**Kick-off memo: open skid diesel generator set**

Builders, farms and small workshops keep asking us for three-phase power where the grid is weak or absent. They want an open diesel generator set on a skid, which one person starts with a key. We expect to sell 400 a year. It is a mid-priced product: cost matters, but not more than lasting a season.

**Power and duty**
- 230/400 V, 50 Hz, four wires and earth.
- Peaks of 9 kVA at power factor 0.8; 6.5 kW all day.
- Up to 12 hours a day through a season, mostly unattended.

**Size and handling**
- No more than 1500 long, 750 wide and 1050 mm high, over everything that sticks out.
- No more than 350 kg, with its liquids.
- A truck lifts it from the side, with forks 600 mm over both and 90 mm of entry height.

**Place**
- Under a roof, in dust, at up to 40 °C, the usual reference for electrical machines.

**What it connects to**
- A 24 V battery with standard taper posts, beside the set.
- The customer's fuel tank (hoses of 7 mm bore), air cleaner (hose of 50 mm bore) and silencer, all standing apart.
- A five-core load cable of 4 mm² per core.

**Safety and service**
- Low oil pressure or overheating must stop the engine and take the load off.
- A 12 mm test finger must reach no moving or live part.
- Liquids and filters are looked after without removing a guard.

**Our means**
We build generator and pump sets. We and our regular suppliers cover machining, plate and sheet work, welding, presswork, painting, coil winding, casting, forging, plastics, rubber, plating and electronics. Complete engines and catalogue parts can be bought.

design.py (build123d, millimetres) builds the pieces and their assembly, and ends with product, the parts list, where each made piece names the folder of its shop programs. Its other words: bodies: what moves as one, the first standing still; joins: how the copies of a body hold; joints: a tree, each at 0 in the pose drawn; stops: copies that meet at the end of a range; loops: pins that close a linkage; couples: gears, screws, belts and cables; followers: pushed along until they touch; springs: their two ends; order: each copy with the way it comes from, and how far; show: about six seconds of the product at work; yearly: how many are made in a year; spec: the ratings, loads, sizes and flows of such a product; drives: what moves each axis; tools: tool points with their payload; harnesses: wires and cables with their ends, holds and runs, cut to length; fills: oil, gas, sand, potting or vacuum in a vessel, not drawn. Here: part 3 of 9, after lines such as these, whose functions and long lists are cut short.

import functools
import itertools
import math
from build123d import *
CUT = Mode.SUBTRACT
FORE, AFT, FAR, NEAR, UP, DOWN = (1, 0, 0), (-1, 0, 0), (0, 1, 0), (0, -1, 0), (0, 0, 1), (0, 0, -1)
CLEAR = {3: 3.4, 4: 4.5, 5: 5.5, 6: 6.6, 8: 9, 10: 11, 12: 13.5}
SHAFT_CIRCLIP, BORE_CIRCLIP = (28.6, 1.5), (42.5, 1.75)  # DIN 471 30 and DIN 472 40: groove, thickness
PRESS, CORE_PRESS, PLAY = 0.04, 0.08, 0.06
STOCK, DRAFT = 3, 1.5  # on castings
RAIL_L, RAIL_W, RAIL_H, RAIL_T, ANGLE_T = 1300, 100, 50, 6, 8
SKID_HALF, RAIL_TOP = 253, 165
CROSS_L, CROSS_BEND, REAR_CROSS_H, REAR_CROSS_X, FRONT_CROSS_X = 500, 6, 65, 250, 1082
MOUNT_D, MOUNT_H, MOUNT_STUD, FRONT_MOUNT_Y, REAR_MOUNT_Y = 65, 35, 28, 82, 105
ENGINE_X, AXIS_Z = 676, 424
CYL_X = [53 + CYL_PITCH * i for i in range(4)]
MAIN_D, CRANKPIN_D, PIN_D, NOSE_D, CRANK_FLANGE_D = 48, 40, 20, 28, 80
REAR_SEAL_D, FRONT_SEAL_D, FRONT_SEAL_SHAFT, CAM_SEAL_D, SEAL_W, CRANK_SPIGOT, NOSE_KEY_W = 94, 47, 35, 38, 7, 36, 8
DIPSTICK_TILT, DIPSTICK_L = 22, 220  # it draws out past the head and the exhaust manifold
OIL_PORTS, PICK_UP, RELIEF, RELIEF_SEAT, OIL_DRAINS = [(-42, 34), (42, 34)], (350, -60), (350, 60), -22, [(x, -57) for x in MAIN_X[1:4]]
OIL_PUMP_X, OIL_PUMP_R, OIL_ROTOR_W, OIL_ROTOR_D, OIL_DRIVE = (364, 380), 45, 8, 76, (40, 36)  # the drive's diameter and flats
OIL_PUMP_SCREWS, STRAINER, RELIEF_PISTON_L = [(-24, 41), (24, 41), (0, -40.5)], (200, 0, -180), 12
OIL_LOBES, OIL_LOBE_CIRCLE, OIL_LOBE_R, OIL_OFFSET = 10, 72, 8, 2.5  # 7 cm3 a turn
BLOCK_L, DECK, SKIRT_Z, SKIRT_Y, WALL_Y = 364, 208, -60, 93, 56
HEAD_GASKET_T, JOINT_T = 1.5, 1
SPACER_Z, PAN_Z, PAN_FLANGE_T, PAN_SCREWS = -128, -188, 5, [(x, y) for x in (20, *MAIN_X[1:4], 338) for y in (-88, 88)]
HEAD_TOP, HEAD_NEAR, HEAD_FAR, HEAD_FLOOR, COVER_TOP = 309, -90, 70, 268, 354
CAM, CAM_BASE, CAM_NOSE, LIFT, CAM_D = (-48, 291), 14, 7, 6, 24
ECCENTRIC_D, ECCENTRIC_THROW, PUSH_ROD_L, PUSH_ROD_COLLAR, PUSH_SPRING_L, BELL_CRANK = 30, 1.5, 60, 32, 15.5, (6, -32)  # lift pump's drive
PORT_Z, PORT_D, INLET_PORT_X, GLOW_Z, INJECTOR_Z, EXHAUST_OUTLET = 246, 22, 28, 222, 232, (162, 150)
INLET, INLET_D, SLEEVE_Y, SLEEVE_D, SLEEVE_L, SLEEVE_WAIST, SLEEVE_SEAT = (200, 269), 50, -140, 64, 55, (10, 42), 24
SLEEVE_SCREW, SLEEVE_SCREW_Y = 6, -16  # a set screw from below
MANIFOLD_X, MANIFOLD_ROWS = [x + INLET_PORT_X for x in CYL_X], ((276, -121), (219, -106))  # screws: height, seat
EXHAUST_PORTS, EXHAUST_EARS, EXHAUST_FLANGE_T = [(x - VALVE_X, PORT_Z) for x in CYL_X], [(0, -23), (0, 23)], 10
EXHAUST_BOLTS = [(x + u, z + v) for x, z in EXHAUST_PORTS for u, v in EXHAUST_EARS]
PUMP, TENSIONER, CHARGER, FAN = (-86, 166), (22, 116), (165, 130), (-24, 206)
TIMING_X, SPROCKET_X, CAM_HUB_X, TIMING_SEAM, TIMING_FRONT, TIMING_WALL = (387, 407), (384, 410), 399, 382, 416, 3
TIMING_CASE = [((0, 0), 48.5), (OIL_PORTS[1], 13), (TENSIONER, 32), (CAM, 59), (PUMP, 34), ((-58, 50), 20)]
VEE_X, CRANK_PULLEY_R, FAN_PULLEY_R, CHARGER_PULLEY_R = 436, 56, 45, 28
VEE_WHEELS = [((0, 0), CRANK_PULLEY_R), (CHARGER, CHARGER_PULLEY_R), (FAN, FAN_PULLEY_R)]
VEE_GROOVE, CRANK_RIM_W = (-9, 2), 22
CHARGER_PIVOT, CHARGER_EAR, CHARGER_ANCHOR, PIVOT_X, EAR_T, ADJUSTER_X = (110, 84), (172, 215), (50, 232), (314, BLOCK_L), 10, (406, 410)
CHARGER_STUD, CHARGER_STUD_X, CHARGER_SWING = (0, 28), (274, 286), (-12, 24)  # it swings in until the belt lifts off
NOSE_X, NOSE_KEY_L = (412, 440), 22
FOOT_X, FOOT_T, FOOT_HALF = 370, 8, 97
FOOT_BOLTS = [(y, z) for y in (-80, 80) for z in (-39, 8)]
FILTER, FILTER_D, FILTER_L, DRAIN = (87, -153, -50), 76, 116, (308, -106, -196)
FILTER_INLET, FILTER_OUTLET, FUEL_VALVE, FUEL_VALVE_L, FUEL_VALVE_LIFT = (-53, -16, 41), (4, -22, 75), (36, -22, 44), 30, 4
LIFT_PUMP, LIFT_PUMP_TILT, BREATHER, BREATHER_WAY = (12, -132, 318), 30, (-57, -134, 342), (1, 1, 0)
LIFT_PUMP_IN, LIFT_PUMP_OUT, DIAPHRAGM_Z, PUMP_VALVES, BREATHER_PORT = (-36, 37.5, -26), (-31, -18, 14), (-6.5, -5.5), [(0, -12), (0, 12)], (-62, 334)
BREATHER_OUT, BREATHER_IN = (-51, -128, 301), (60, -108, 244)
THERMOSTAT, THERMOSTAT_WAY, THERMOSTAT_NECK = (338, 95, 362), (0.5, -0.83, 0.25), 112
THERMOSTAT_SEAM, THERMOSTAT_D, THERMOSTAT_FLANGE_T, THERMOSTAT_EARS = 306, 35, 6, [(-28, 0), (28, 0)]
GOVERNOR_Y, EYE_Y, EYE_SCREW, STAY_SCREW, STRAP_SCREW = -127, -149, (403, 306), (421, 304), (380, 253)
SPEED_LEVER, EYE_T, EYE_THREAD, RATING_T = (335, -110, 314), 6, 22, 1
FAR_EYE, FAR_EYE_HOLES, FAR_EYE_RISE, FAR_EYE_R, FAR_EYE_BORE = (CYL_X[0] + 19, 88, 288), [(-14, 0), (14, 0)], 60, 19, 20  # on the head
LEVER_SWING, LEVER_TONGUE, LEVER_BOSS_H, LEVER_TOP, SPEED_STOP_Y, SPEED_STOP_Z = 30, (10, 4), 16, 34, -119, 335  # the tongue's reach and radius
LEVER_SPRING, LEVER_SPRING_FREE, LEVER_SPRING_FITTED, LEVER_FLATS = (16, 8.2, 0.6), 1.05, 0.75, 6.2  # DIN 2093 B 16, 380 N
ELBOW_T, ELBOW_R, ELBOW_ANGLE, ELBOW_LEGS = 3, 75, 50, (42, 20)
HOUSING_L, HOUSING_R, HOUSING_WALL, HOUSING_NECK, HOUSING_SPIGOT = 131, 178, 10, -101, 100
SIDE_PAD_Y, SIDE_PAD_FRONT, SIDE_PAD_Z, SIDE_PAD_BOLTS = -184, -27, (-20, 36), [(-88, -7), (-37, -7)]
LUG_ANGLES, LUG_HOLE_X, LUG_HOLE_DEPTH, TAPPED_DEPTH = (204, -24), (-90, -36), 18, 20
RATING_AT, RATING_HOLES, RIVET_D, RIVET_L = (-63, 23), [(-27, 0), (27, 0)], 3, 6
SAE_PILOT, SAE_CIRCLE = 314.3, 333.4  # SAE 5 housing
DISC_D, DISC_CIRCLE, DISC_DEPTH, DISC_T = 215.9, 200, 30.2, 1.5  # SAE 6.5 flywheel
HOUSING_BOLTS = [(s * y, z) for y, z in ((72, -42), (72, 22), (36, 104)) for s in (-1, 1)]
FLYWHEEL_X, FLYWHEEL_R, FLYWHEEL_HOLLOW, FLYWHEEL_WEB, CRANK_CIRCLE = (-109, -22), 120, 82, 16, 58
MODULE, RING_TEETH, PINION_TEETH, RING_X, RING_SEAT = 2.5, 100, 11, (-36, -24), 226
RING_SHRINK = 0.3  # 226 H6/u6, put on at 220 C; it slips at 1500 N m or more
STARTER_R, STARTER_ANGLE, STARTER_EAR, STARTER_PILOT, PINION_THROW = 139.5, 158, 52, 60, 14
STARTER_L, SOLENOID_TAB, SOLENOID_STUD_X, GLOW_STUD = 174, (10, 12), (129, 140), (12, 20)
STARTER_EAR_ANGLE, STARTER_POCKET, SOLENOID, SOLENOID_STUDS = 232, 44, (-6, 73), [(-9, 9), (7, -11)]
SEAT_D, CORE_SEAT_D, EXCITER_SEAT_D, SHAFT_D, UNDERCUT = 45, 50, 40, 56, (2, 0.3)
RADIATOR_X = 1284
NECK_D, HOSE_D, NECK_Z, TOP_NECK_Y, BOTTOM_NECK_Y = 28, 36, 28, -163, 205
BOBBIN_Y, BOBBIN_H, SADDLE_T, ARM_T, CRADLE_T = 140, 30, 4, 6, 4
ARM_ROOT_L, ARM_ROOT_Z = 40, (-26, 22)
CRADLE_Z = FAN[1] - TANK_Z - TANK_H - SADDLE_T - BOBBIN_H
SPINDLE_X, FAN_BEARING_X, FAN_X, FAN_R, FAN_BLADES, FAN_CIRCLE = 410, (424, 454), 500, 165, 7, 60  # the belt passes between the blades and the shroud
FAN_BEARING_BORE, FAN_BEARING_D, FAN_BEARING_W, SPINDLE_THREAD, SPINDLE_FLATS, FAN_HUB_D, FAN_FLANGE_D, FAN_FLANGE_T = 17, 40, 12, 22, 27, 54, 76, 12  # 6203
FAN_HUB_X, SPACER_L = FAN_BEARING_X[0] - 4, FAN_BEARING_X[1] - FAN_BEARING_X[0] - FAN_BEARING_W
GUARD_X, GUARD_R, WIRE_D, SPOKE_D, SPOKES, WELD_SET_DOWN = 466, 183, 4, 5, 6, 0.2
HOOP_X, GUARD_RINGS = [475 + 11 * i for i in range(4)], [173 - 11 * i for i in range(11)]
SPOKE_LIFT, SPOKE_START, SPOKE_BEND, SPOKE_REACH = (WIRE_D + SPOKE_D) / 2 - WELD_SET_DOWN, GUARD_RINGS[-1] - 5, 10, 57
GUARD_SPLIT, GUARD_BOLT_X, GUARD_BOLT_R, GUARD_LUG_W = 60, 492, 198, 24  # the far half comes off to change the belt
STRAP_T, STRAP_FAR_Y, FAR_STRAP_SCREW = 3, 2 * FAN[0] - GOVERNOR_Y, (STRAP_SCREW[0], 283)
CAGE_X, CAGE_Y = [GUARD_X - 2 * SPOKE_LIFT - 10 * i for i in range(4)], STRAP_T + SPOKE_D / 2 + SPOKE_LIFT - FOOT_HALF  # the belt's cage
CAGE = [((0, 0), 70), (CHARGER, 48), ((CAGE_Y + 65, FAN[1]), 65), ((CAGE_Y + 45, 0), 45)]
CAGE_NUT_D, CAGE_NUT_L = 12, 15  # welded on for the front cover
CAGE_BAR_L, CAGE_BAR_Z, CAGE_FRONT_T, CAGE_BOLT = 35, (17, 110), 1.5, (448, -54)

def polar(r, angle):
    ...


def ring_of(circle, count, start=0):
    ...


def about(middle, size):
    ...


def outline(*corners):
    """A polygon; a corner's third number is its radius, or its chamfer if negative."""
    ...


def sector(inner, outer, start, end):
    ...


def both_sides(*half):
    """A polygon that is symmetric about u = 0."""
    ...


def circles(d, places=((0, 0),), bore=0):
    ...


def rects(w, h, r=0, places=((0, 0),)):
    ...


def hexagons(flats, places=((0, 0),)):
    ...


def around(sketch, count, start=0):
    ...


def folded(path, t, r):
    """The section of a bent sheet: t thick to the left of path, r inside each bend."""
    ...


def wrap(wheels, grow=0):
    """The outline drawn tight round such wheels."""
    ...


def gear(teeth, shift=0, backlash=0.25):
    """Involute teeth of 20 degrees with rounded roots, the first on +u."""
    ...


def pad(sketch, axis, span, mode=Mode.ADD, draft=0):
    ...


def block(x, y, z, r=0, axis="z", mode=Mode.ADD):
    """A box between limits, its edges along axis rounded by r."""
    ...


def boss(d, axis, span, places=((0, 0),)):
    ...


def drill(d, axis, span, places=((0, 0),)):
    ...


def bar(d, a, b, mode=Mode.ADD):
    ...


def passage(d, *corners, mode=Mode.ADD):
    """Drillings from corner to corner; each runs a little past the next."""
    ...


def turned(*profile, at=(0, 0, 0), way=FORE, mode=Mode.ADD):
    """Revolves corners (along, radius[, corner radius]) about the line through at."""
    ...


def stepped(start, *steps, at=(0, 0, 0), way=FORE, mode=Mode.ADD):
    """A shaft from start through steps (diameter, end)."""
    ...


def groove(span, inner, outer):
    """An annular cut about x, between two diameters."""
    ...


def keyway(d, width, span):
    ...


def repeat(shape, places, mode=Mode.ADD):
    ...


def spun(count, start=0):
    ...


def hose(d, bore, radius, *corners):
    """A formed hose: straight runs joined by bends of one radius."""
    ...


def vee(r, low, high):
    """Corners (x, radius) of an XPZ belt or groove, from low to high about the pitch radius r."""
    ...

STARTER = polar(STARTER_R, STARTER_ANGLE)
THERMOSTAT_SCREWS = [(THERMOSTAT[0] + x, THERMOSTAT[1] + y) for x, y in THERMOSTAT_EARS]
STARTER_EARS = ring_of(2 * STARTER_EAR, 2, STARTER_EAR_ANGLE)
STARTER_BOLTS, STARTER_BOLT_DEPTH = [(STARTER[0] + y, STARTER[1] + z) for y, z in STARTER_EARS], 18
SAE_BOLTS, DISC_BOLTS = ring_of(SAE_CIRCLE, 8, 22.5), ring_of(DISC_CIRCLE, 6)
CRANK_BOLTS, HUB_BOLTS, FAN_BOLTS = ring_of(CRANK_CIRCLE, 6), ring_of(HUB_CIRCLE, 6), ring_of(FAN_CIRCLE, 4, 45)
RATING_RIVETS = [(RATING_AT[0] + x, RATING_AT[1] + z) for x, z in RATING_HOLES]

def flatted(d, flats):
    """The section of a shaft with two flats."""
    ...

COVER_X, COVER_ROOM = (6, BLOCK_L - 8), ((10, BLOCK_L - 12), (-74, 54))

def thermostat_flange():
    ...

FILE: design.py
def make_thermostat_cover():
    (x, y, z), seat = THERMOSTAT, THERMOSTAT_SEAM + JOINT_T
    with BuildPart() as p:
        turned((seat, 0), (seat, 21), (z + 20, 21, 14), (z + 20, 0), at=(x, y, 0), way=UP)
        pad(thermostat_flange(), "z", (seat, seat + THERMOSTAT_FLANGE_T))
        stepped(0, (32, THERMOSTAT_NECK - 30), (NECK_D, THERMOSTAT_NECK), at=THERMOSTAT, way=THERMOSTAT_WAY)
        drill(30, "z", (seat, z + 10), [(x, y)])
        stepped(0, (22, THERMOSTAT_NECK), at=THERMOSTAT, way=THERMOSTAT_WAY, mode=CUT)
        drill(CLEAR[6], "z", (seat, seat + THERMOSTAT_FLANGE_T), THERMOSTAT_SCREWS)
    return p.part


def make_thermostat():
    with BuildPart() as p:
        stepped(-20, (12, 0), (THERMOSTAT_D, 2), (5, 14), way=UP)
        drill(6, "z", (0, 2), ring_of(20, 6))
    return p.part


def make_governor():
    """The housing of the speed lever and its spring, beside the flyweights at the camshaft's front."""
    heads, stop, (reach, r) = [(306, 304)], [(SPEED_STOP_Y, SPEED_STOP_Z)], LEVER_TONGUE
    tips = polar(reach, LEVER_SWING)[1] + r
    with BuildPart() as p:
        pad(outline((292, 292, 8), (339, 290, 10), (351, 258, 6), (370, 258), (370, 242, 6), (390, 242, 6), (390, 260), (400, 264), (400, 314, 4), (292, 314, 8)), "y", (GOVERNOR_Y, HEAD_NEAR))
        block((394, 431), (EYE_Y, -116), (294, 316), 6, "y")
        boss(12, "y", (GOVERNOR_Y - 6, GOVERNOR_Y), heads)
        pad(hexagons(5, heads), "y", (GOVERNOR_Y - 6, GOVERNOR_Y - 2), CUT)
        for x, side in ((312, -1), (354, 1)):  # speed stops, each a screw with a lock nut
            block(about(x, 7), (-125, -113), (314, 344), 3, "x")
            boss(6, "x", (SPEED_LEVER[0] + tips * side, x + 16 * side), stop)
            pad(hexagons(10, stop), "x", (x + 3.5 * side, x + 8 * side))
        stepped(0, (18, LEVER_BOSS_H), at=SPEED_LEVER, way=UP)
        stepped(362, (18, 386), (12, 396), at=(0, -117, 320))  # torque limiter
        pad(wrap(TIMING_CASE), "x", (BLOCK_L, TIMING_FRONT), CUT)
        pad(outline((324, 295), (344, 295), (344, 285), (362, 285), (362, 309), (324, 309)), "y", (-118, HEAD_NEAR), CUT)
        drill(6, "y", (EYE_Y, EYE_Y + EYE_THREAD), [EYE_SCREW, STAY_SCREW])
        drill(6, "y", (GOVERNOR_Y, GOVERNOR_Y + 11), [STRAP_SCREW])
        drill(8 + PLAY, "z", (SPEED_LEVER[2] - 16, SPEED_LEVER[2] + LEVER_BOSS_H), [SPEED_LEVER[:2]])
    return p.part


def make_lever_spindle():
    """Its collar is drawn up against the housing by the disc spring under the lever."""
    flats = (LEVER_BOSS_H + LEVER_SPRING_FITTED, LEVER_TOP - 0.5)
    with BuildPart() as p:
        stepped(-18, (8, -7), (14, -5), (8, flats[1]), (6, LEVER_TOP + 7), way=UP)
        pad(circles(12) - flatted(10, LEVER_FLATS), "z", flats, CUT)
        block(about(0, 4), (0, 13), (-18, -8))  # bears on the governor's spring
    return p.part


def make_speed_lever():
    """Its tongue lies between the two stop screws, which are run in to lock it once the speed is set."""
    (reach, r), span = LEVER_TONGUE, (LEVER_BOSS_H + LEVER_SPRING_FITTED, LEVER_TOP)
    with BuildPart() as p:
        boss(12, "z", span)
        pad(wrap([((0, 0), 5), ((0, -reach), r)]), "z", about(SPEED_STOP_Z - SPEED_LEVER[2], 6))
        pad(wrap([((0, 0), 9), ((0, -22), 5)]), "z", (LEVER_TOP - 3, LEVER_TOP))
        pad(flatted(8, LEVER_FLATS), "z", span, CUT)
    return p.part


def make_lever_spring():
    """A disc spring, drawn free; the origin is under the lever."""
    d, bore, t = LEVER_SPRING
    with BuildPart() as p:
        turned((0, bore / 2), (t - LEVER_SPRING_FREE, d / 2), (-LEVER_SPRING_FREE, d / 2), (-t, bore / 2), way=UP)
    return p.part


def make_inlet_manifold():
    low, high, face = 211, 284, -122
    notches = [c for x in CYL_X[1:] for c in ((x - 19, low, 6), (x - 8, 238, 6), (x + 8, 238, 6), (x + 19, low, 6))]
    dips = [c for a, b in itertools.pairwise(MANIFOLD_X[::-1]) for c in ((a - 9, high, 8), (a - 19, high - 6, 8), (b + 19, high - 6, 8), (b + 9, high, 8))]
    with BuildPart() as p:
        pad(outline((64, low, 14), *notches, (346, low, 10), (346, 256), (342, high, 10), *dips, (64, high, 22)), "y", (face, HEAD_NEAR - JOINT_T))
        fillet(p.edges().group_by(Axis.Y)[0], 4)
        stepped(-HEAD_NEAR + 9, (60, -SLEEVE_Y), (INLET_D, 20 - SLEEVE_Y), at=(INLET[0], 0, INLET[1]), way=NEAR)
        boss(15, "y", (face - 5, HEAD_NEAR - JOINT_T), [(x, MANIFOLD_ROWS[0][0]) for x in MANIFOLD_X] + [(176, 243)])
        stepped(-8, (20, 0), (16, 20), at=BREATHER_IN, way=AFT)
        block((70, 340), (face + 4, HEAD_NEAR - 4), (242, 267), 4, "x", CUT)
        drill(PORT_D, "y", (face + 8, HEAD_NEAR), [(x, PORT_Z) for x in MANIFOLD_X])
        drill(INLET_D - 7, "y", (SLEEVE_Y - 20, -104), [INLET])
        stepped(-14, (10, 20), at=BREATHER_IN, way=AFT, mode=CUT)
        drill(6, "y", (face - 5, face + 1), [(176, 243)])
        for z, seat in MANIFOLD_ROWS:
            drill(CLEAR[6], "y", (seat, HEAD_NEAR), [(x, z) for x in MANIFOLD_X])
            drill(11.5, "y", (face - 5, seat), [(x, z) for x in MANIFOLD_X])
    return p.part


def make_inlet_gasket():
    """The origin is in the port."""
    with BuildPart() as p:
        screws = [(0, z - PORT_Z) for z, _ in MANIFOLD_ROWS]
        pad(wrap([(screws[0], 7), ((0, 0), PORT_D / 2 + 2), (screws[1], 7), ((0, 0), PORT_D / 2 + 2)]) - circles(PORT_D) - circles(CLEAR[6], screws), "y", (-JOINT_T, 0))
    return p.part


def make_exhaust_gasket():
    with BuildPart() as p:
        pad(rects(40, 62, 14) - circles(PORT_D) - circles(CLEAR[8], EXHAUST_EARS), "y", (0, JOINT_T))
    return p.part


def make_exhaust_manifold():
    seat, y, outlet = HEAD_FAR + JOINT_T, 112, EXHAUST_OUTLET[0]
    with BuildPart() as p:
        turned((12, 0), (12, 22, 14), (308, 22, 14), (308, 0), at=(0, y, PORT_Z))
        pad(rects(40, 62, 14, EXHAUST_PORTS), "y", (seat, seat + EXHAUST_FLANGE_T))
        boss(30, "y", (seat, y), EXHAUST_PORTS)
        boss(40, "y", (y, 160), [(outlet, PORT_Z)])
        pad(rects(66, 66, 10, [(outlet, PORT_Z)]), "y", (150, 160))
        drill(8, "y", (150, 160), [(outlet + u, PORT_Z + v) for u, v in ring_of(66, 4, 45)])
        drill(CLEAR[8], "y", (seat, seat + EXHAUST_FLANGE_T), EXHAUST_BOLTS)
        drill(34, "x", (20, 300), [(y, PORT_Z)])
        drill(PORT_D, "y", (seat, y), EXHAUST_PORTS)
        drill(30, "y", (y, 160), [(outlet, PORT_Z)])
    return p.part


def make_breather():
    """The valve between the cam cover and the inlet manifold; its diaphragm shuts on the middle tube when the suction grows."""
    centre, way = Vector(BREATHER), Vector(BREATHER_WAY).normalized()
    pipe = centre + way * 4, centre + way * 36, (-14, *BREATHER_PORT), (COVER_X[0], *BREATHER_PORT)
    with BuildPart() as p:
        turned((-9, 0), (-7, 33, 2), (-3, 35), (-3, 39), (5, 39), (5, 35), (20, 30, 6), (24, 0), at=BREATHER, way=way)
        extrude(Plane(origin=centre - way * 7, z_dir=-way) * (Rot(Z=25) * rects(27, 27, 3)), amount=7, taper=8)
        stepped(-16, (20, 0), (16, 20), at=BREATHER_OUT, way=DOWN)
        turned((-5, 0), (-5, 30), (0, 30), (0, 36), (1, 36), (1, 31), (18, 26), (18, 0), at=BREATHER, way=way, mode=CUT)
        bar(14, centre + way * 17, centre + way * 25, CUT)
        hose(20, 12, 14, *pipe)
        stepped(-20, (10, 20), at=BREATHER_OUT, way=DOWN, mode=CUT)
        bar(2, centre - way * 15, centre, CUT)  # vent
    return p.part


def make_breather_hose():
    with BuildPart() as p:
        hose(22, 16, 32, BREATHER_OUT, (*BREATHER_OUT[:2], 233), (20, *BREATHER_IN[1:]), BREATHER_IN)
    return p.part


LIFT_PUMP_WAY = Vector(UP).rotate(Axis.Y, LIFT_PUMP_TILT)


def make_lift_pump():
    """The body under the diaphragm, with the push rod's guide."""
    rod, seat = (0, 0, CAM[1] - LIFT_PUMP[2]), HEAD_NEAR - LIFT_PUMP[1]
    with BuildPart() as p:
        turned((-56, 0), (-56, 12, 3), (-40, 12), (-40, 19, 2), (-24, 21), (-24, 27, 2), (-17, 27), (-17, 31, 1.5), (-12, 31), (-12, 33), (DIAPHRAGM_Z[0], 33), (DIAPHRAGM_Z[0], 0), way=LIFT_PUMP_WAY)
        block((-8, 16), (0, seat), (-38, -19), 5, "y")
        turned((-52, 0), (-52, 2.05), (-37, 2.05), (-37, 17.5), (-19, 17.5), (-19, 2.05), (-17, 2.05), (-17, 20), (-10, 26), (0, 26), (0, 0), way=LIFT_PUMP_WAY, mode=CUT)
        stepped(0, (6 + PLAY, 20), (11, seat), at=rod, way=FAR, mode=CUT)
        bar(3 + PLAY, *[Vector(x, *BELL_CRANK).rotate(Axis.Y, LIFT_PUMP_TILT) for x in (-22, 19)], CUT)
    return p.part


def make_lift_pump_cover():
    """The pumping chamber, and over it a room for each of the two valves."""
    inlet, banjo = [(6, 16, 10), (6, LIFT_PUMP_IN[1], 10), LIFT_PUMP_IN], [(2, -10, 20), (-19, -12, 36), LIFT_PUMP_OUT]
    with BuildPart() as rooms:
        boss(50, "z", (5, 22))
        block(about(0, 50), about(0, 3), (5, 22), mode=CUT)
        boss(14, "z", (-1, 5), PUMP_VALVES)
        boss(52, "z", (DIAPHRAGM_Z[1], -1))
    with BuildPart() as p:
        turned((DIAPHRAGM_Z[1], 0), (DIAPHRAGM_Z[1], 33), (0, 33), (0, 28), (4, 28), (4, 30.5, 1), (7, 30.5, 1), (7, 28), (19, 28), (19, 30), (25, 30, 3), (30, 6), (35, 6), (35, 0), way=LIFT_PUMP_WAY)
        bar(15, banjo[0], (-24, -12.5, 40))
        bar(8, *banjo[1:])
        bar(6, inlet[0], (6, 29, 10), CUT)
        hose(8, 5, 6, *inlet)
        repeat(rooms.part, [Rot(Y=LIFT_PUMP_TILT)], CUT)
        passage(5, *banjo, mode=CUT)
    return p.part


def make_pump_valve():
    """A caged disc valve, drawn open; fuel passes toward +z."""
    with BuildPart() as p:
        boss(14, "z", (-3, 3))
        stepped(-3, (5, -2), (12, 2), way=UP, mode=CUT)
        stepped(0, (6.5, 0.6), (2, 2), way=UP)
        pad(around(sector(2, 5.8, 10, 110), 3), "z", (2, 3), CUT)
    return p.part


def make_diaphragm_stem():
    low, high = DIAPHRAGM_Z
    with BuildPart() as p:
        stepped(-50, (4, -35.5), (7, -33.5), (4, low - 1), (36, low), (4, high), (36, high + 1), way=UP)
    return p.part


def make_bell_crank():
    """Turns the push rod's stroke into a pull on the diaphragm; the origin is on its pivot."""
    with BuildPart() as p:
        boss(3, "x", about(0, 37))
        block((10, 14), about(0, 3), (0, 10))
        block(about(0, 8), (-9, 0), about(0, 3))
        block(about(0, 4.4), (-9, -3.5), about(0, 3), mode=CUT)
    return p.part


def make_push_rod():
    """The origin is on the camshaft's eccentric."""
    with BuildPart() as p:
        stepped(0, (6, PUSH_ROD_COLLAR - 2), (10, PUSH_ROD_COLLAR), (6, PUSH_ROD_L), way=NEAR)
    return p.part


def make_filter_head():
    """The origin is in the middle of the canister's seat. Clean fuel leaves through the solenoid valve's seat."""
    (face, side, level), inlets = FUEL_VALVE, FILTER_D - 24
    banjo = 25, side
    with BuildPart() as p:
        turned((0, 0), (0, 39), (6, 39), (8, 35), (26, 33, 8), (26, 0), way=UP)
        block((-30, 44), (20, -SKIRT_Y - FILTER[1]), (2, 26), 4)
        block((9, face), about(side, 22), (10, level + 11), 4, "x")
        boss(18, "y", (-43, 0), [(2, 18)])
        pad(hexagons(17, [(0, 18)]), "x", (-60, -20))
        pad(hexagons(10), "z", (26, 33))  # bleed screw
        stepped(10, (18, 66), (15, 68), (19, 82), at=(*banjo, 0), way=UP)
        bar(8, FILTER_OUTLET, (*banjo, FILTER_OUTLET[2]))
        bar(8, (-50, 0, 18), FILTER_INLET)
        drill(10, "y", (-43, -33), [(2, 18)])
        pad(circles(inlets + 7, bore=inlets - 7), "z", (0, 4), CUT)
        passage(5, FILTER_INLET, (-50, 0, 18), (-inlets / 2, 0, 18), (-inlets / 2, 0, 2), mode=CUT)
        drill(16, "z", (0, 12))
        passage(5, (0, 0, 10), (0, 0, 18), (14, side, 18), (14, side, level), FUEL_VALVE, mode=CUT)
        drill(14, "x", (face - 14, face), [(side, level)])
        passage(5, (*banjo, level), (*banjo, FILTER_OUTLET[2]), FILTER_OUTLET, mode=CUT)
    return p.part


def make_fuel_solenoid():
    """The origin is on the filter head's face."""
    with BuildPart() as p:
        block((4, FUEL_VALVE_L), about(0, 32), about(0, 25), 4, "x")
        fillet(p.edges().group_by(Axis.X)[-1], 2)
        pad(hexagons(19), "x", (0, 4))
        boss(14, "x", (-6, 0))
        drill(8 + PLAY, "x", (-6, FUEL_VALVE_L - 4))
        groove((7, FUEL_VALVE_L - 4), 10, 21)
        drill(2, "x", (7, FUEL_VALVE_L), [(0, 7)])  # for the winding's lead
    return p.part


def make_solenoid_core():
    """Its spring holds it on the seat until the coil is fed."""
    with BuildPart() as p:
        turned((-14, 0), (-14, 4, -0.5), (10, 4), (10, 0))
    return p.part


@functools.cache
def make_canister(d, length):
    """A spin-on filter's shell: in through a ring of holes, out through the spigot."""
    with BuildPart() as p:
        turned((-8, 0), (-8, 8), (0, 8), (0, d / 2 + 1), (5, d / 2 + 1), (5, d / 2), (length, d / 2, 9), (length, 0), way=DOWN)
        turned((10, 0), (10, 10), (4, 10), (4, d / 2 - 0.8), (length - 0.8, d / 2 - 0.8, 8.2), (length - 0.8, 0), way=DOWN, mode=CUT)
        drill(10, "z", (-10, 8))
        drill(5, "z", (-4, 0), ring_of(d - 24, 8))
    return p.part


@functools.cache
def make_filter_element(d, length):
    """Pleated paper between two caps, inside a canister of that size."""
    pleats, bottom, r = 24, 0.8 - length, d / 2 - 6
    outside, inside = (outline(*[polar((r if i % 2 else 14) - inset * (1 + 2 * (i % 2)), 180 * i / pleats) for i in range(2 * pleats)]) for inset in (0, 2))
    with BuildPart() as p:
        stepped(bottom, (24, bottom + 6), (2 * r + 1, bottom + 8), way=UP)
        pad(outside - inside, "z", (bottom + 8, -12))
        pad(circles(2 * r + 1, bore=10), "z", (-12, -10))
    return p.part


def make_sender():
    """The oil pressure and the coolant temperature switch."""
    with BuildPart() as p:
        stepped(0, (12, 4), (18, 24), way=UP)
        pad(hexagons(21), "z", (4, 13))
    return p.part


def make_dipstick():
    with BuildPart() as p:
        stepped(-DIPSTICK_L, (4, -20), (8, 0), (12, 90), way=UP)
        with Locations(Pos(0, 0, 101) * Rot(X=90)):
            Torus(12, 3)
    return p.part


def oil_pump_outline(grow=0):
    return wrap([((0, 0), OIL_PUMP_R), (OIL_PORTS[1], 9), ((0, 0), OIL_PUMP_R + 8), (OIL_PORTS[0], 9)], grow)


def make_oil_pump():
    """The housing round the crankshaft's nose: it draws on the near side and delivers on the far side."""
    (back, front), floor = OIL_PUMP_X, OIL_PUMP_X[0] + OIL_ROTOR_W
    with BuildPart() as p:
        pad(oil_pump_outline(), "x", OIL_PUMP_X)
        drill(OIL_ROTOR_D + 0.1, "x", (back, floor), [(0, OIL_OFFSET)])
        pad(around(sector(26, 34, -65, 65), 2), "x", (floor, front - 2), CUT)
        for y, z in OIL_PORTS:
            pad(wrap([((y, z), 5), ((0.55 * y, 0.55 * z), 3.5)]), "x", (floor + 1.5, front - 2), CUT)
        drill(9, "x", (back, front - 2), OIL_PORTS)
        stepped(floor, (FRONT_SEAL_SHAFT + 1, front - SEAL_W), (FRONT_SEAL_D, front), mode=CUT)
        drill(CLEAR[6], "x", OIL_PUMP_X, OIL_PUMP_SCREWS)
    return p.part

def make_inner_oil_rotor():
    """Nine lobes: the curve that the outer rotor's ten round lobes leave free."""
    def flank(angle):
        lobe, offset = Vector(polar(OIL_LOBE_CIRCLE / 2, angle + 90)), Vector(polar(OIL_OFFSET, OIL_LOBES * angle + 90))
        return lobe + offset - (lobe + offset * OIL_LOBES).normalized() * (OIL_LOBE_R + 2 * PLAY)

    with BuildSketch() as section:
        with BuildLine():
            Spline(*[flank(2 * i) for i in range(180)], periodic=True)
        make_face()
        add(flatted(*OIL_DRIVE), mode=CUT)
    with BuildPart() as p:
        pad(section.sketch, "x", (PLAY, OIL_ROTOR_W - PLAY))
    return p.part


def make_outer_oil_rotor():
    span = PLAY, OIL_ROTOR_W - PLAY
    with BuildPart() as p:
        boss(OIL_ROTOR_D, "x", span)
        pad(circles(OIL_LOBE_CIRCLE - 2 * OIL_LOBE_R + 4 * OIL_OFFSET + 0.6) - circles(2 * OIL_LOBE_R, ring_of(OIL_LOBE_CIRCLE, OIL_LOBES, 90)), "x", span, CUT)
    return p.part


def make_oil_pick_up():
    """The suction pipe, with its flange under the block and its strainer near the pan's floor."""
    x, y, z = STRAINER
    with BuildPart() as p:
        hose(14, 11, 16, (*PICK_UP, SKIRT_Z), (*PICK_UP, SKIRT_Z - 26), (x, y, z + 48), (x, y, z + 24))
        pad(rects(15, 36, 6, [PICK_UP]) - circles(11, [PICK_UP]), "z", (SKIRT_Z - 5, SKIRT_Z))
        turned((0, 0), (0, 36), (10, 36), (26, 8), (26, 5.5), (24, 5.5), (9, 34.5), (1, 34.5), (1, 0), at=STRAINER, way=UP)
        drill(5, "z", (z, z + 1), [(x + u, y + v) for n in (1, 2, 3) for u, v in ring_of(18 * n, 6 * n)])
    return p.part


def make_relief_plug():
    with BuildPart() as p:
        boss(12, "z", (0, 8))
        pad(hexagons(13), "z", (-5, 0))
    return p.part


def make_sump_spacer():
    with BuildPart() as p:
        block((2, BLOCK_L), about(0, 2 * SKIRT_Y - 2), (SPACER_Z, SKIRT_Z), 5)
        block((9, BLOCK_L - 6), about(0, 164), (SPACER_Z, SKIRT_Z), 2, mode=CUT)
        drill(CLEAR[6], "z", (SPACER_Z, SKIRT_Z), PAN_SCREWS)
    return p.part


def make_pan_gasket():
    with BuildPart() as p:
        block((2, BLOCK_L), about(0, 2 * SKIRT_Y), (-JOINT_T, 0), 5)
        block((12, 352), about(0, 162), (-JOINT_T, 0), 28, mode=CUT)
        drill(CLEAR[6], "z", (-JOINT_T, 0), PAN_SCREWS)
    return p.part


def make_oil_pan():
    x, half, wall, seat = (10, 354), 82.5, 1.5, SPACER_Z - JOINT_T
    with BuildPart() as room:
        block((x[0] + wall, x[1] - wall), about(0, 2 * (half - wall)), (PAN_Z + wall, SPACER_Z), 30 - wall)
        fillet(room.edges().group_by(Axis.Z)[0], 16 - wall)
    with BuildPart() as p:
        block(x, about(0, 2 * half), (PAN_Z, seat), 30)
        fillet(p.edges().group_by(Axis.Z)[0], 16)
        block((2, BLOCK_L), about(0, 2 * SKIRT_Y + 4), (SPACER_Z - PAN_FLANGE_T, seat), 6)
        pad(rects(9, 2 * half + 3, 2, [(56 + 21 * i, 0) for i in range(12)]), "z", (PAN_Z + 17, SPACER_Z - 14))
        drill(CLEAR[6], "z", (SPACER_Z - PAN_FLANGE_T, seat), PAN_SCREWS)
        add(room.part, mode=CUT)
        drill(12, "z", (PAN_Z, PAN_Z + 4), [(DRAIN[0], -52)])
    return p.part


def make_drain_cock():
    """The origin is in its ball."""
    banjo = -52 - DRAIN[1]
    with BuildPart() as p:
        stepped(-banjo, (15, -14), (25, 14), (18, 28), way=NEAR)
        pad(hexagons(21), "y", (-26, -16))
        boss(22, "z", (-10, PAN_Z - DRAIN[2]), [(0, banjo)])
        boss(16, "z", (0, 24))
        drill(10, "y", (-28, banjo))
        drill(12, "z", (-4, 10), [(0, banjo)])
        drill(13 + PLAY, "z", (-8, 24))
    return p.part


def make_drain_lever():
    with BuildPart() as p:
        boss(13, "z", (-7.9, 27))
        pad(folded([(10, 27), (-16, 27), (-30, 38), (-42, 38), (-72, 15)], 2.5, 3), "y", about(0, 14))
        pad(hexagons(10), "z", (27, 32))
        drill(8, "x", about(0, 14))
    return p.part


def make_charger():
    """The origin is on its axis, level with the block's rear face."""
    pivot, ear = ((y - CHARGER[0], z - CHARGER[1]) for y, z in (CHARGER_PIVOT, CHARGER_EAR))
    with BuildPart() as p:
        turned((290, 0), (290, 50, 10), (325, 56), (325, 58), (375, 58), (375, 56), (412, 54, 14), (420, 18), (420, 0))
        for span in ((PIVOT_X[0] - EAR_T, PIVOT_X[0]), (PIVOT_X[1], PIVOT_X[1] + EAR_T)):
            pad(wrap([((0, 0), 34), (pivot, 11)]), "x", span)
            drill(8.2, "x", span, [pivot])
        pad(wrap([((0, 0), 34), (ear, 10)]), "x", (ADJUSTER_X[0] - 14, ADJUSTER_X[0]))
        drill(8, "x", (ADJUSTER_X[0] - 14, ADJUSTER_X[0]), [ear])
        stepped(CHARGER_STUD_X[0], (6, CHARGER_STUD_X[1]), (14, 290), at=(0, *CHARGER_STUD))
        pad(around(rects(18, 6, 2, [(38, 0)]), 12), "x", (400, 420), CUT)
        drill(17 + PLAY, "x", (370, 420))
    return p.part


def make_charger_pulley():
    with BuildPart() as p:
        stepped(370.2, (17, 420.2), (26, VEE_X - 8), (2 * CHARGER_PULLEY_R + 4, VEE_X + 8))
        pad(hexagons(22), "x", (VEE_X + 8, VEE_X + 16))
        turned(*vee(CHARGER_PULLEY_R, -9, 2), mode=CUT)
    return p.part


def make_starter():
    """The origin is in the middle of its flange."""
    y, z = SOLENOID
    screws = [(y + u, z + v) for u, v in ring_of(46, 3, 180)]
    with BuildPart() as p:
        turned((-6, 0), (-6, STARTER_PILOT / 2 - 0.05), (0, STARTER_PILOT / 2 - 0.05), (0, 36), (52, 37), (52, 39), (58, 39), (58, 0))
        pad(wrap([(STARTER_EARS[0], 11), ((0, 0), 38), (STARTER_EARS[1], 11), ((0, 0), 38)]), "x", (0, 10))
        pad(wrap([((0, 20), 24), (SOLENOID, 27)]), "x", (40, 58))  # fork housing
        block((8, 40), (y - 16, y + 16), (20, z), 5, "z")
        turned((12, 0), (12, 20, 6), (40, 22), (40, 0), at=(0, y, z))
        boss(12, "x", (34, 58), screws)
        boss(8, "x", (31, 34), screws)
        drill(CLEAR[8], "x", (0, 10), STARTER_EARS)
        drill(14 + PLAY, "x", (-6, 40))
    return p.part


def make_starter_motor():
    with BuildPart() as p:
        turned((58, 0), (58, 38), (160, 38), (160, 39), (STARTER_L, 39, 5), (STARTER_L, 0))
        pad(hexagons(8, ring_of(60, 2, 30)), "x", (STARTER_L, STARTER_L + 5))
    return p.part


def make_starter_cap():
    """Covers the armature's end; the origin is on the motor's end face."""
    screws = ring_of(38, 2, 110)
    with BuildPart() as p:
        pad(wrap([(screws[0], 6), ((0, 0), 13), (screws[1], 6), ((0, 0), 13)]), "x", (0, 2))
        turned((2, 0), (2, 10), (11, 9, 4), (11, 0))
        boss(7, "x", (2, 4.5), screws)
    return p.part


def make_starter_solenoid():
    with BuildPart() as p:
        turned((58, 0), (58, 26), (110, 26, 3), (110, 0))
        pad(hexagons(13, SOLENOID_STUDS), "x", (124, SOLENOID_STUD_X[0]))
        boss(8, "x", (110, SOLENOID_STUD_X[1]), SOLENOID_STUDS)
        block((110, 124), about(SOLENOID_TAB[0], 6.3), about(SOLENOID_TAB[1], 3))
    return p.part


def make_contact_cap():
    with BuildPart() as p:
        turned((110, 0), (110, 23), (124, 23, 3), (124, 0))
        pad(circles(8, SOLENOID_STUDS) + rects(6.3, 3, places=[SOLENOID_TAB]), "x", (110, 124), CUT)
    return p.part


def make_motor_strap():
    """From the solenoid's lower stud into the motor's shell."""
    y, z = (a + b for a, b in zip(SOLENOID, SOLENOID_STUDS[1]))
    with BuildPart() as p:
        pad(wrap([((y, z), 8), ((y, 30), 5)]), "x", (129, 131.5))
        drill(8.2, "x", (129, 131.5), [(y, z)])
        drill(76, "x", (129, 131.5))
    return p.part


def make_starter_pinion():
    with BuildPart() as p:
        pad(Rot(Z=STARTER_ANGLE + 180) * gear(PINION_TEETH, 0.2, 0.5), "x", (-21, -7))
        boss(14, "x", (-7, 40))
    return p.part


# Flywheel, housing and what the set's maker adds to the engine

HOUSING_TURNING = [
    [(0, 0), (0, 190), (STOCK + 1, 190), (STOCK + 1, 0)],
    [(-HOUSING_L - STOCK - 1, 140), (-HOUSING_L - STOCK - 1, 190), (-HOUSING_L, 190), (-HOUSING_L, SAE_PILOT / 2 + 1), (1 - HOUSING_L, SAE_PILOT / 2),
     (8 - HOUSING_L, SAE_PILOT / 2), (8 - HOUSING_L, 140)],
    [(-20, 0), (-20, 126), (-HOUSING_WALL, 126), (-HOUSING_WALL, (HOUSING_SPIGOT + PLAY) / 2), (-1, (HOUSING_SPIGOT + PLAY) / 2), (1, HOUSING_SPIGOT / 2 + 2), (1, 0)],
]  # the face to the block; SAE 5 face and pilot; the bolts' seat and the bore
HOUSING_HOLLOW = [(-HOUSING_L - STOCK, SAE_PILOT / 2 - STOCK), (HOUSING_NECK + 18, 152, 20), (-HOUSING_WALL - STOCK, 135, 6), (-HOUSING_WALL - STOCK, 47), (STOCK, 46)]
STARTER_FLANGE = [(STARTER_BOLTS[0], 16), (polar(STARTER_R - 30, STARTER_ANGLE), 40), (STARTER_BOLTS[1], 16), (STARTER, 27)]


def blend(radius):
    """Rounds the inside corners that the last feature has made with the rest."""
    fillet(edges(Select.NEW), radius)


def housing_casting():
    face, neck, start = -HOUSING_L - STOCK, HOUSING_NECK, HOUSING_NECK - 20
    across, high, middle = 2 * (STOCK + 2.5 - SIDE_PAD_Y), SIDE_PAD_Z[1] - SIDE_PAD_Z[0], [(0, sum(SIDE_PAD_Z) / 2)]

    def cone(x):
        return x, 142 - 0.28 * x

    with BuildPart() as lug:
        pad(rects(38, 120, 4, [(0, HOUSING_R - 61)]), "x", (start, -22), draft=DRAFT)
        fillet(lug.edges().group_by(Axis.X)[-1], 1.2)
    with BuildPart() as pad_roots:
        turned((neck - 9, HOUSING_R - 3), (neck - 9, HOUSING_R - 0.8), (neck - 0.2, HOUSING_R + 0.4, 4), (neck, HOUSING_R + 5), (neck, HOUSING_R - 3))
        pad(rects(across, high + 1.5, places=middle), "x", (neck, neck - 9), Mode.INTERSECT, draft=10)
    with BuildPart() as p:
        turned((start, 0), cone(start), cone(20), (20, 0))
        turned((start, 0), (start, 31), (-50, 43, 60), (20, 41), (20, 0), at=(0, *STARTER))  # starter pocket
        blend(10)
        repeat(lug.part, [Rot(X=a - 90) for a in (90, *LUG_ANGLES)])
        blend(4)
        pad(wrap(STARTER_FLANGE), "x", (start, 20), draft=DRAFT)
        blend(4)
        pad(rects(across, high + 3, 4, middle), "x", (start, SIDE_PAD_FRONT), draft=DRAFT)  # mounting pads
        blend(3)
        block((neck, STOCK), about(0, 400), about(0, 400), mode=Mode.INTERSECT)
        turned((face, 0), (face, HOUSING_R - 0.8), (neck, HOUSING_R), (neck, cone(neck)[1] + 1, 4), (neck + 6, cone(neck)[1] - 3), (neck + 6, 0))
        add(pad_roots.part)
        turned((face, 0), *HOUSING_HOLLOW, (STOCK, 0), mode=CUT)
    return p.part


def make_flywheel_housing():
    with BuildPart() as p:
        add(housing_casting())
        for cut in HOUSING_TURNING:
            turned(*cut, mode=CUT)
        block((-HOUSING_L, 0), about(0, -2 * SIDE_PAD_Y), about(0, 400), mode=Mode.INTERSECT)
        drill(STARTER_PILOT, "x", (-STARTER_POCKET, 0), [STARTER])
        drill(CLEAR[10], "x", (-HOUSING_WALL, 0), HOUSING_BOLTS)
        drill(10, "x", (-HOUSING_L, TAPPED_DEPTH - HOUSING_L), SAE_BOLTS)
        drill(8, "x", (-STARTER_BOLT_DEPTH, 0), STARTER_BOLTS)
        drill(10, "y", (SIDE_PAD_Y, SIDE_PAD_Y + TAPPED_DEPTH), SIDE_PAD_BOLTS)
        drill(RIVET_D, "y", (SIDE_PAD_Y, SIDE_PAD_Y + RIVET_L), RATING_RIVETS)
        for x, angle in itertools.product(LUG_HOLE_X, LUG_ANGLES):
            bar(10, (x, *polar(HOUSING_R - LUG_HOLE_DEPTH, angle)), (x, *polar(HOUSING_R, angle)), CUT)
    return p.part


def make_rating_plate():
    with BuildPart() as p:
        pad(rects(62, 20, 2), "y", (-RATING_T, 0))
        drill(RIVET_D + 0.2, "y", (-RATING_T, 0), RATING_HOLES)
    return p.part


RING_UNDERCUT = (RING_X[0], RING_X[0] + UNDERCUT[0]), RING_SEAT - 2 * UNDERCUT[1]


def make_flywheel():
    back, front = FLYWHEEL_X
    floor, web, seat, bore = DISC_DEPTH - HOUSING_L, front - FLYWHEEL_WEB, (RING_SEAT + RING_SHRINK) / 2, CRANK_SPIGOT / 2
    with BuildPart() as p:
        turned((front, bore, -1), (front, seat, -1), (RING_X[0], seat), (RING_X[0], FLYWHEEL_R, -1), (back, FLYWHEEL_R, -1), (back, DISC_D / 2, -1),
               (floor, DISC_D / 2), (floor, FLYWHEEL_HOLLOW + 4, -1), (web, FLYWHEEL_HOLLOW, 8), (web, bore, -0.5))
        groove(*RING_UNDERCUT, RING_SEAT + 2)
        drill(CLEAR[10], "x", (web, front), CRANK_BOLTS)
        drill(8, "x", (floor, floor + TAPPED_DEPTH), DISC_BOLTS)
    return p.part


def make_ring_gear():
    """The teeth are chamfered toward the pinion."""
    (back, front), tip = RING_X, MODULE * (RING_TEETH / 2 + 1)
    with BuildPart() as p:
        pad(gear(RING_TEETH), "x", RING_X)
        turned((front, tip - 2), (front - 3, tip + 1), (front, tip + 1), mode=CUT)
        turned((back, 0), (back, RING_SEAT / 2 + 1), (back + 1, RING_SEAT / 2), (front, RING_SEAT / 2), (front, 0), mode=CUT)
    return p.part


def make_inlet_sleeve():
    """Pressed on the manifold's stub and locked against the engine's shaking, with a socket for the elbow."""
    r, seat, socket, (start, end) = SLEEVE_D / 2, (INLET_D - 0.08) / 2, INLET_D / 2 + 0.1, SLEEVE_WAIST
    with BuildPart() as p:
        turned((0, seat, -1), (0, r, -0.5), (start, r), (start, r - 1), (end, r - 1), (end, r), (SLEEVE_L - 5, r, -0.5), (SLEEVE_L - 5, r - 3), (SLEEVE_L, r - 3, -0.5),
               (SLEEVE_L, socket, -0.5), (SLEEVE_SEAT - 1, socket), (SLEEVE_SEAT - 2, seat), way=NEAR)
        drill(SLEEVE_SCREW, "z", (-r, 0), [(0, SLEEVE_SCREW_Y)])
    return p.part


def bent_tube(d, wall, radius, angle, legs, way, toward):
    """A tube from the origin along way, with one bend between two straight legs."""
    setback = radius * math.tan(math.radians(angle / 2))
    corner, (ahead, aside) = Vector(way) * (legs[0] + setback), polar(legs[1] + setback, angle)
    with BuildPart() as p:
        hose(d, d - 2 * wall, radius, (0, 0, 0), corner, corner + Vector(way) * ahead + Vector(toward) * aside)
    return p.part


def make_inlet_elbow():
    return bent_tube(INLET_D, ELBOW_T, ELBOW_R, ELBOW_ANGLE, ELBOW_LEGS, NEAR, FORE)


def make_lifting_eye():
    """The power unit hangs level on three legs: 0.5 kN here, 0.8 kN on the far eye and 1 kN on the alternator's. The whole set is slung or forked by its skid.
    The origin is at its first screw."""
    second, eye = (STAY_SCREW[0] - EYE_SCREW[0], STAY_SCREW[1] - EYE_SCREW[1]), (-2, 50)
    with BuildPart() as p:
        pad(wrap([((0, 0), 10), (eye, 16)]), "y", (-EYE_T, 0))
        pad(wrap([((0, 0), 9.5), (second, 9)]), "y", (-EYE_T, 0))
        pad(wrap([(eye, 9), ((eye[0], eye[1] - 10), 6)]), "y", (-EYE_T, 0), CUT)
        drill(CLEAR[6], "y", (-EYE_T, 0), [(0, 0), second])
    return p.part


def make_far_eye():
    """Diagonally across the head from the lifting eye. The origin is between its bolts."""
    eye = 0, FAR_EYE_RISE
    with BuildPart() as p:
        pad(wrap([*[(place, 11) for place in FAR_EYE_HOLES], (eye, FAR_EYE_R)]), "y", (0, EYE_T))
        drill(FAR_EYE_BORE, "y", (0, EYE_T), [eye])
        drill(CLEAR[8], "y", (0, EYE_T), FAR_EYE_HOLES)
    return p.part


FOOT_Z, FOOT_STUD_X = RAIL_TOP + RAIL_H + MOUNT_H - AXIS_Z, FRONT_CROSS_X - ENGINE_X


def make_front_foot():
    with BuildPart() as p:
        pad(folded([(FOOT_X, 22), (FOOT_X, FOOT_Z), (FOOT_STUD_X + 30, FOOT_Z)], FOOT_T, 10), "y", about(0, 2 * FOOT_HALF))
        pad(both_sides((69, 23), (42, -62, 25)), "x", (FOOT_X, FOOT_X + FOOT_T), CUT)
        drill(CLEAR[10], "x", (FOOT_X, FOOT_X + FOOT_T), FOOT_BOLTS)
        drill(CLEAR[10], "z", (FOOT_Z, FOOT_Z + FOOT_T), [(FOOT_STUD_X, s * FRONT_MOUNT_Y) for s in (-1, 1)])
    return p.part


def make_cradle_arm():
    (low, high), tip, under = ARM_ROOT_Z, RADIATOR_X - ENGINE_X + 16, CRADLE_Z - CRADLE_T
    knee = FOOT_X + ARM_ROOT_L
    with BuildPart() as p:
        pad(outline((FOOT_X, high), (knee, high, 6), (knee, 2, 4), (500, under, 45), (tip, under), (tip, under - 35, 10),
                    (486, under - 35, 80), (knee - 6, low, 4), (FOOT_X, low)), "y", about(0, ARM_T))
        drill(CLEAR[6], "y", about(0, ARM_T), [CAGE_BOLT])
    return p.part


def make_cradle_pad():
    """Doubles an arm at its root."""
    low, high = ARM_ROOT_Z
    with BuildPart() as p:
        pad(outline((0, low), (ARM_ROOT_L, low, 6), (ARM_ROOT_L, high, 6), (0, high)), "y", about(0, ARM_T))
    return p.part


def make_cradle_plate():
    """The origin is on its top, under the middle of the radiator."""
    with BuildPart() as p:
        pad(folded([(30, -27), (30, 0), (-36, 0)], CRADLE_T, 6), "y", about(0, 2 * BOBBIN_Y + 48))
        pad(both_sides((BOBBIN_Y + 24, 1), (BOBBIN_Y + 24, -27, 12)), "x", (-36, 30), Mode.INTERSECT)
        drill(CLEAR[8], "z", (-CRADLE_T, 0), [(0, -BOBBIN_Y), (0, BOBBIN_Y)])
    return p.part


def make_crank_pulley():
    rim, (back, front), seat = CRANK_PULLEY_R + VEE_GROOVE[1], about(VEE_X, CRANK_RIM_W), NOSE_X[1] + 1
    with BuildPart() as p:
        turned((NOSE_X[0], NOSE_D / 2, -1), (NOSE_X[0], 25, -1), (back, 25, 2), (back, rim, -1), (front, rim, -1), (front, 22, -1), (seat, 22), (seat, NOSE_D / 2, -0.5))
        turned(*vee(CRANK_PULLEY_R, *VEE_GROOVE), mode=CUT)
        keyway(NOSE_D, NOSE_KEY_W, (NOSE_X[0], seat))
    return p.part


def make_fan_spindle():
    start, end, seat = SPINDLE_X - SPINDLE_THREAD, FAN_BEARING_X[1] + FAN_BEARING_W - 0.5, FAN_BEARING_BORE / 2
    with BuildPart() as p:
        turned((start, 0), (start, 8, -1.5), (SPINDLE_X, 8), (SPINDLE_X, 11), (FAN_BEARING_X[0], 11), (FAN_BEARING_X[0], seat), (end, seat, -0.8), (end, 0))
        groove((SPINDLE_X - 4, SPINDLE_X), 13, 17)
        pad(hexagons(SPINDLE_FLATS), "x", (SPINDLE_X, FAN_HUB_X - 1))
        drill(8, "x", (end - TAPPED_DEPTH, end))
    return p.part


def spacer(d, bore):
    with BuildPart() as p:
        turned((0, bore / 2), (0, d / 2), (SPACER_L, d / 2, -0.3), (SPACER_L, bore / 2, -0.3), way=UP)
    return p.part


def make_bearing_spacer():
    return spacer(22, FAN_BEARING_BORE + 0.2)


def make_outer_spacer():
    return spacer(FAN_BEARING_D - 0.2, 35)


def make_fan_pulley():
    """Both 6203 bearings go in from behind, against a shoulder, and a circlip shuts them in."""
    rim, hub, flange, seat = FAN_PULLEY_R + VEE_GROOVE[1], FAN_HUB_D / 2, FAN_FLANGE_D / 2, (FAN_BEARING_D - PRESS / 2) / 2
    shoulder, (clip_d, clip_t) = FAN_BEARING_X[1] + FAN_BEARING_W, BORE_CIRCLIP
    with BuildPart() as p:
        turned((FAN_HUB_X, seat, -0.5), (FAN_HUB_X, hub, -1), (VEE_X - 9, hub, 2), (VEE_X - 9, rim, -1), (VEE_X + 9, rim, -1), (VEE_X + 9, hub),
               (FAN_X - FAN_FLANGE_T, hub), (FAN_X - FAN_FLANGE_T, flange), (FAN_X, flange, -0.5), (FAN_X, 22), (FAN_X + 3, 22, -0.5), (FAN_X + 3, 17, -0.5),
               (shoulder, 17), (shoulder, seat))
        groove((FAN_BEARING_X[0] - clip_t - 0.1, FAN_BEARING_X[0]), 36, clip_d)
        turned(*vee(FAN_PULLEY_R, *VEE_GROOVE), mode=CUT)
        drill(6, "x", (FAN_X - FAN_FLANGE_T, FAN_X), FAN_BOLTS)
    return p.part


def make_belt_adjuster():
    """The slotted strap along which the charger swings to tension the fan belt."""
    arm = Vector(CHARGER_EAR) - Vector(CHARGER_PIVOT)
    swing = [arm.get_angle(Vector(1, 0)) + angle for angle in CHARGER_SWING]
    ends = [tuple(Vector(CHARGER_PIVOT) + polar(arm.length, angle))[:2] for angle in swing]
    with BuildPart() as p:
        pad(wrap([(CHARGER_ANCHOR, 11), (ends[1], 11)]), "x", ADJUSTER_X)
        for width, mode in ((22, Mode.ADD), (CLEAR[8], CUT)):
            pad(Pos(*CHARGER_PIVOT) * sector(*about(arm.length, width), *swing) + circles(width, ends), "x", ADJUSTER_X, mode)
        drill(CLEAR[8], "x", ADJUSTER_X, [CHARGER_ANCHOR])
    return p.part


def make_fan_belt():
    narrow, wide = (x - VEE_X for x, _ in vee(0, -6, 2)[:2])
    with BuildPart() as p:
        pad(wrap(VEE_WHEELS, 1.8), "x", about(VEE_X, 2 * wide))
        loft([Plane.YZ.offset(VEE_X + x) * wrap(VEE_WHEELS, h) for x, h in ((-wide, 2), (-narrow, -6), (narrow, -6), (wide, 2))], ruled=True, mode=CUT)
    return p.part


def make_fan():
    """The origin is on the face that lies on the pulley."""
    with BuildPart() as blade:
        pad(both_sides((22, 42), (40, FAN_R - 3, 16)), "x", about(0, 3))
    with BuildPart() as p:
        turned((0, 0), (0, 52, 4), (38, 52), (38, 0))
        repeat(blade.part, [turn * Pos(20, 0, 0) * Rot(Z=27) for turn in spun(FAN_BLADES)])
        stepped(0, (45.2, 0.5), (44.2, 4), (96, 38), mode=CUT)
        drill(CLEAR[6], "x", (0, 4), FAN_BOLTS)
    return p.part


def half_ring_start(r):
    """The angle from the guard's split to the end of a half ring."""
    return math.degrees(math.asin(1 / r))


def wire_ring(r):
    """Half a ring."""
    start = half_ring_start(r)
    with BuildPart() as p:
        revolve(Rot(Z=start) * (Plane.XZ * circles(WIRE_D, [(r, 0)])), Axis.Z, 180 - 2 * start)
    return p.part


def make_guard_hoop():
    return wire_ring(GUARD_R)


def make_guard_ring(number):
    return wire_ring(GUARD_RINGS[number])


def make_guard_spoke():
    start, outside = (-SPOKE_LIFT, SPOKE_START), GUARD_R + SPOKE_LIFT
    with BuildPart() as p:
        with BuildLine() as path:
            FilletPolyline(start, (-SPOKE_LIFT, outside), (SPOKE_REACH, outside), radius=SPOKE_BEND)
        sweep(Plane(origin=start, z_dir=FAR) * circles(SPOKE_D), path.wire())
    return p.part


def make_guard_strap():
    """The origin is at its screw."""
    reach = GUARD_X - WIRE_D / 2 - STRAP_SCREW[0]
    with BuildPart() as p:
        pad(outline((-10, -9, 6), (reach, -9), (reach, 9), (-10, 9, 6)), "y", (0, STRAP_T))
        drill(CLEAR[6], "y", (0, STRAP_T))
    return p.part


def make_guard_lug():
    """Welded to an edge spoke of each half; the origin is at its bolt."""
    half = GUARD_LUG_W / 2
    with BuildPart() as p:
        pad(both_sides((half, GUARD_R + WIRE_D / 2 + 0.5 - GUARD_BOLT_R), (half, 9, 8)), "z", (0, STRAP_T))
        drill(CLEAR[6], "z", (0, STRAP_T))
    return p.part


CAGE_BARS = [*[(CAGE_Y - SPOKE_LIFT, z) for z in CAGE_BAR_Z],
              *[tuple(Vector(centre) + Vector(polar(r + SPOKE_LIFT, angle)))[:2] for (centre, r), angles in zip(CAGE, ((245, 305), (-30, 60), (80, 140))) for angle in angles]]
CAGE_NUTS = [tuple(Vector(centre) + polar(r + (WIRE_D + CAGE_NUT_D) / 2 - WELD_SET_DOWN, angle))[:2] for (centre, r), angles in zip(CAGE, ((), (-44, 20), (), (225,))) for angle in angles]


def make_belt_guard_hoop():
    path = wrap(CAGE).wire()
    with BuildPart() as p:
        sweep(Plane(origin=path @ 0, x_dir=UP, z_dir=path % 0) * circles(WIRE_D), path)
    return p.part


def make_belt_guard_bar():
    with BuildPart() as p:
        boss(SPOKE_D, "x", (-CAGE_BAR_L, 0))
    return p.part
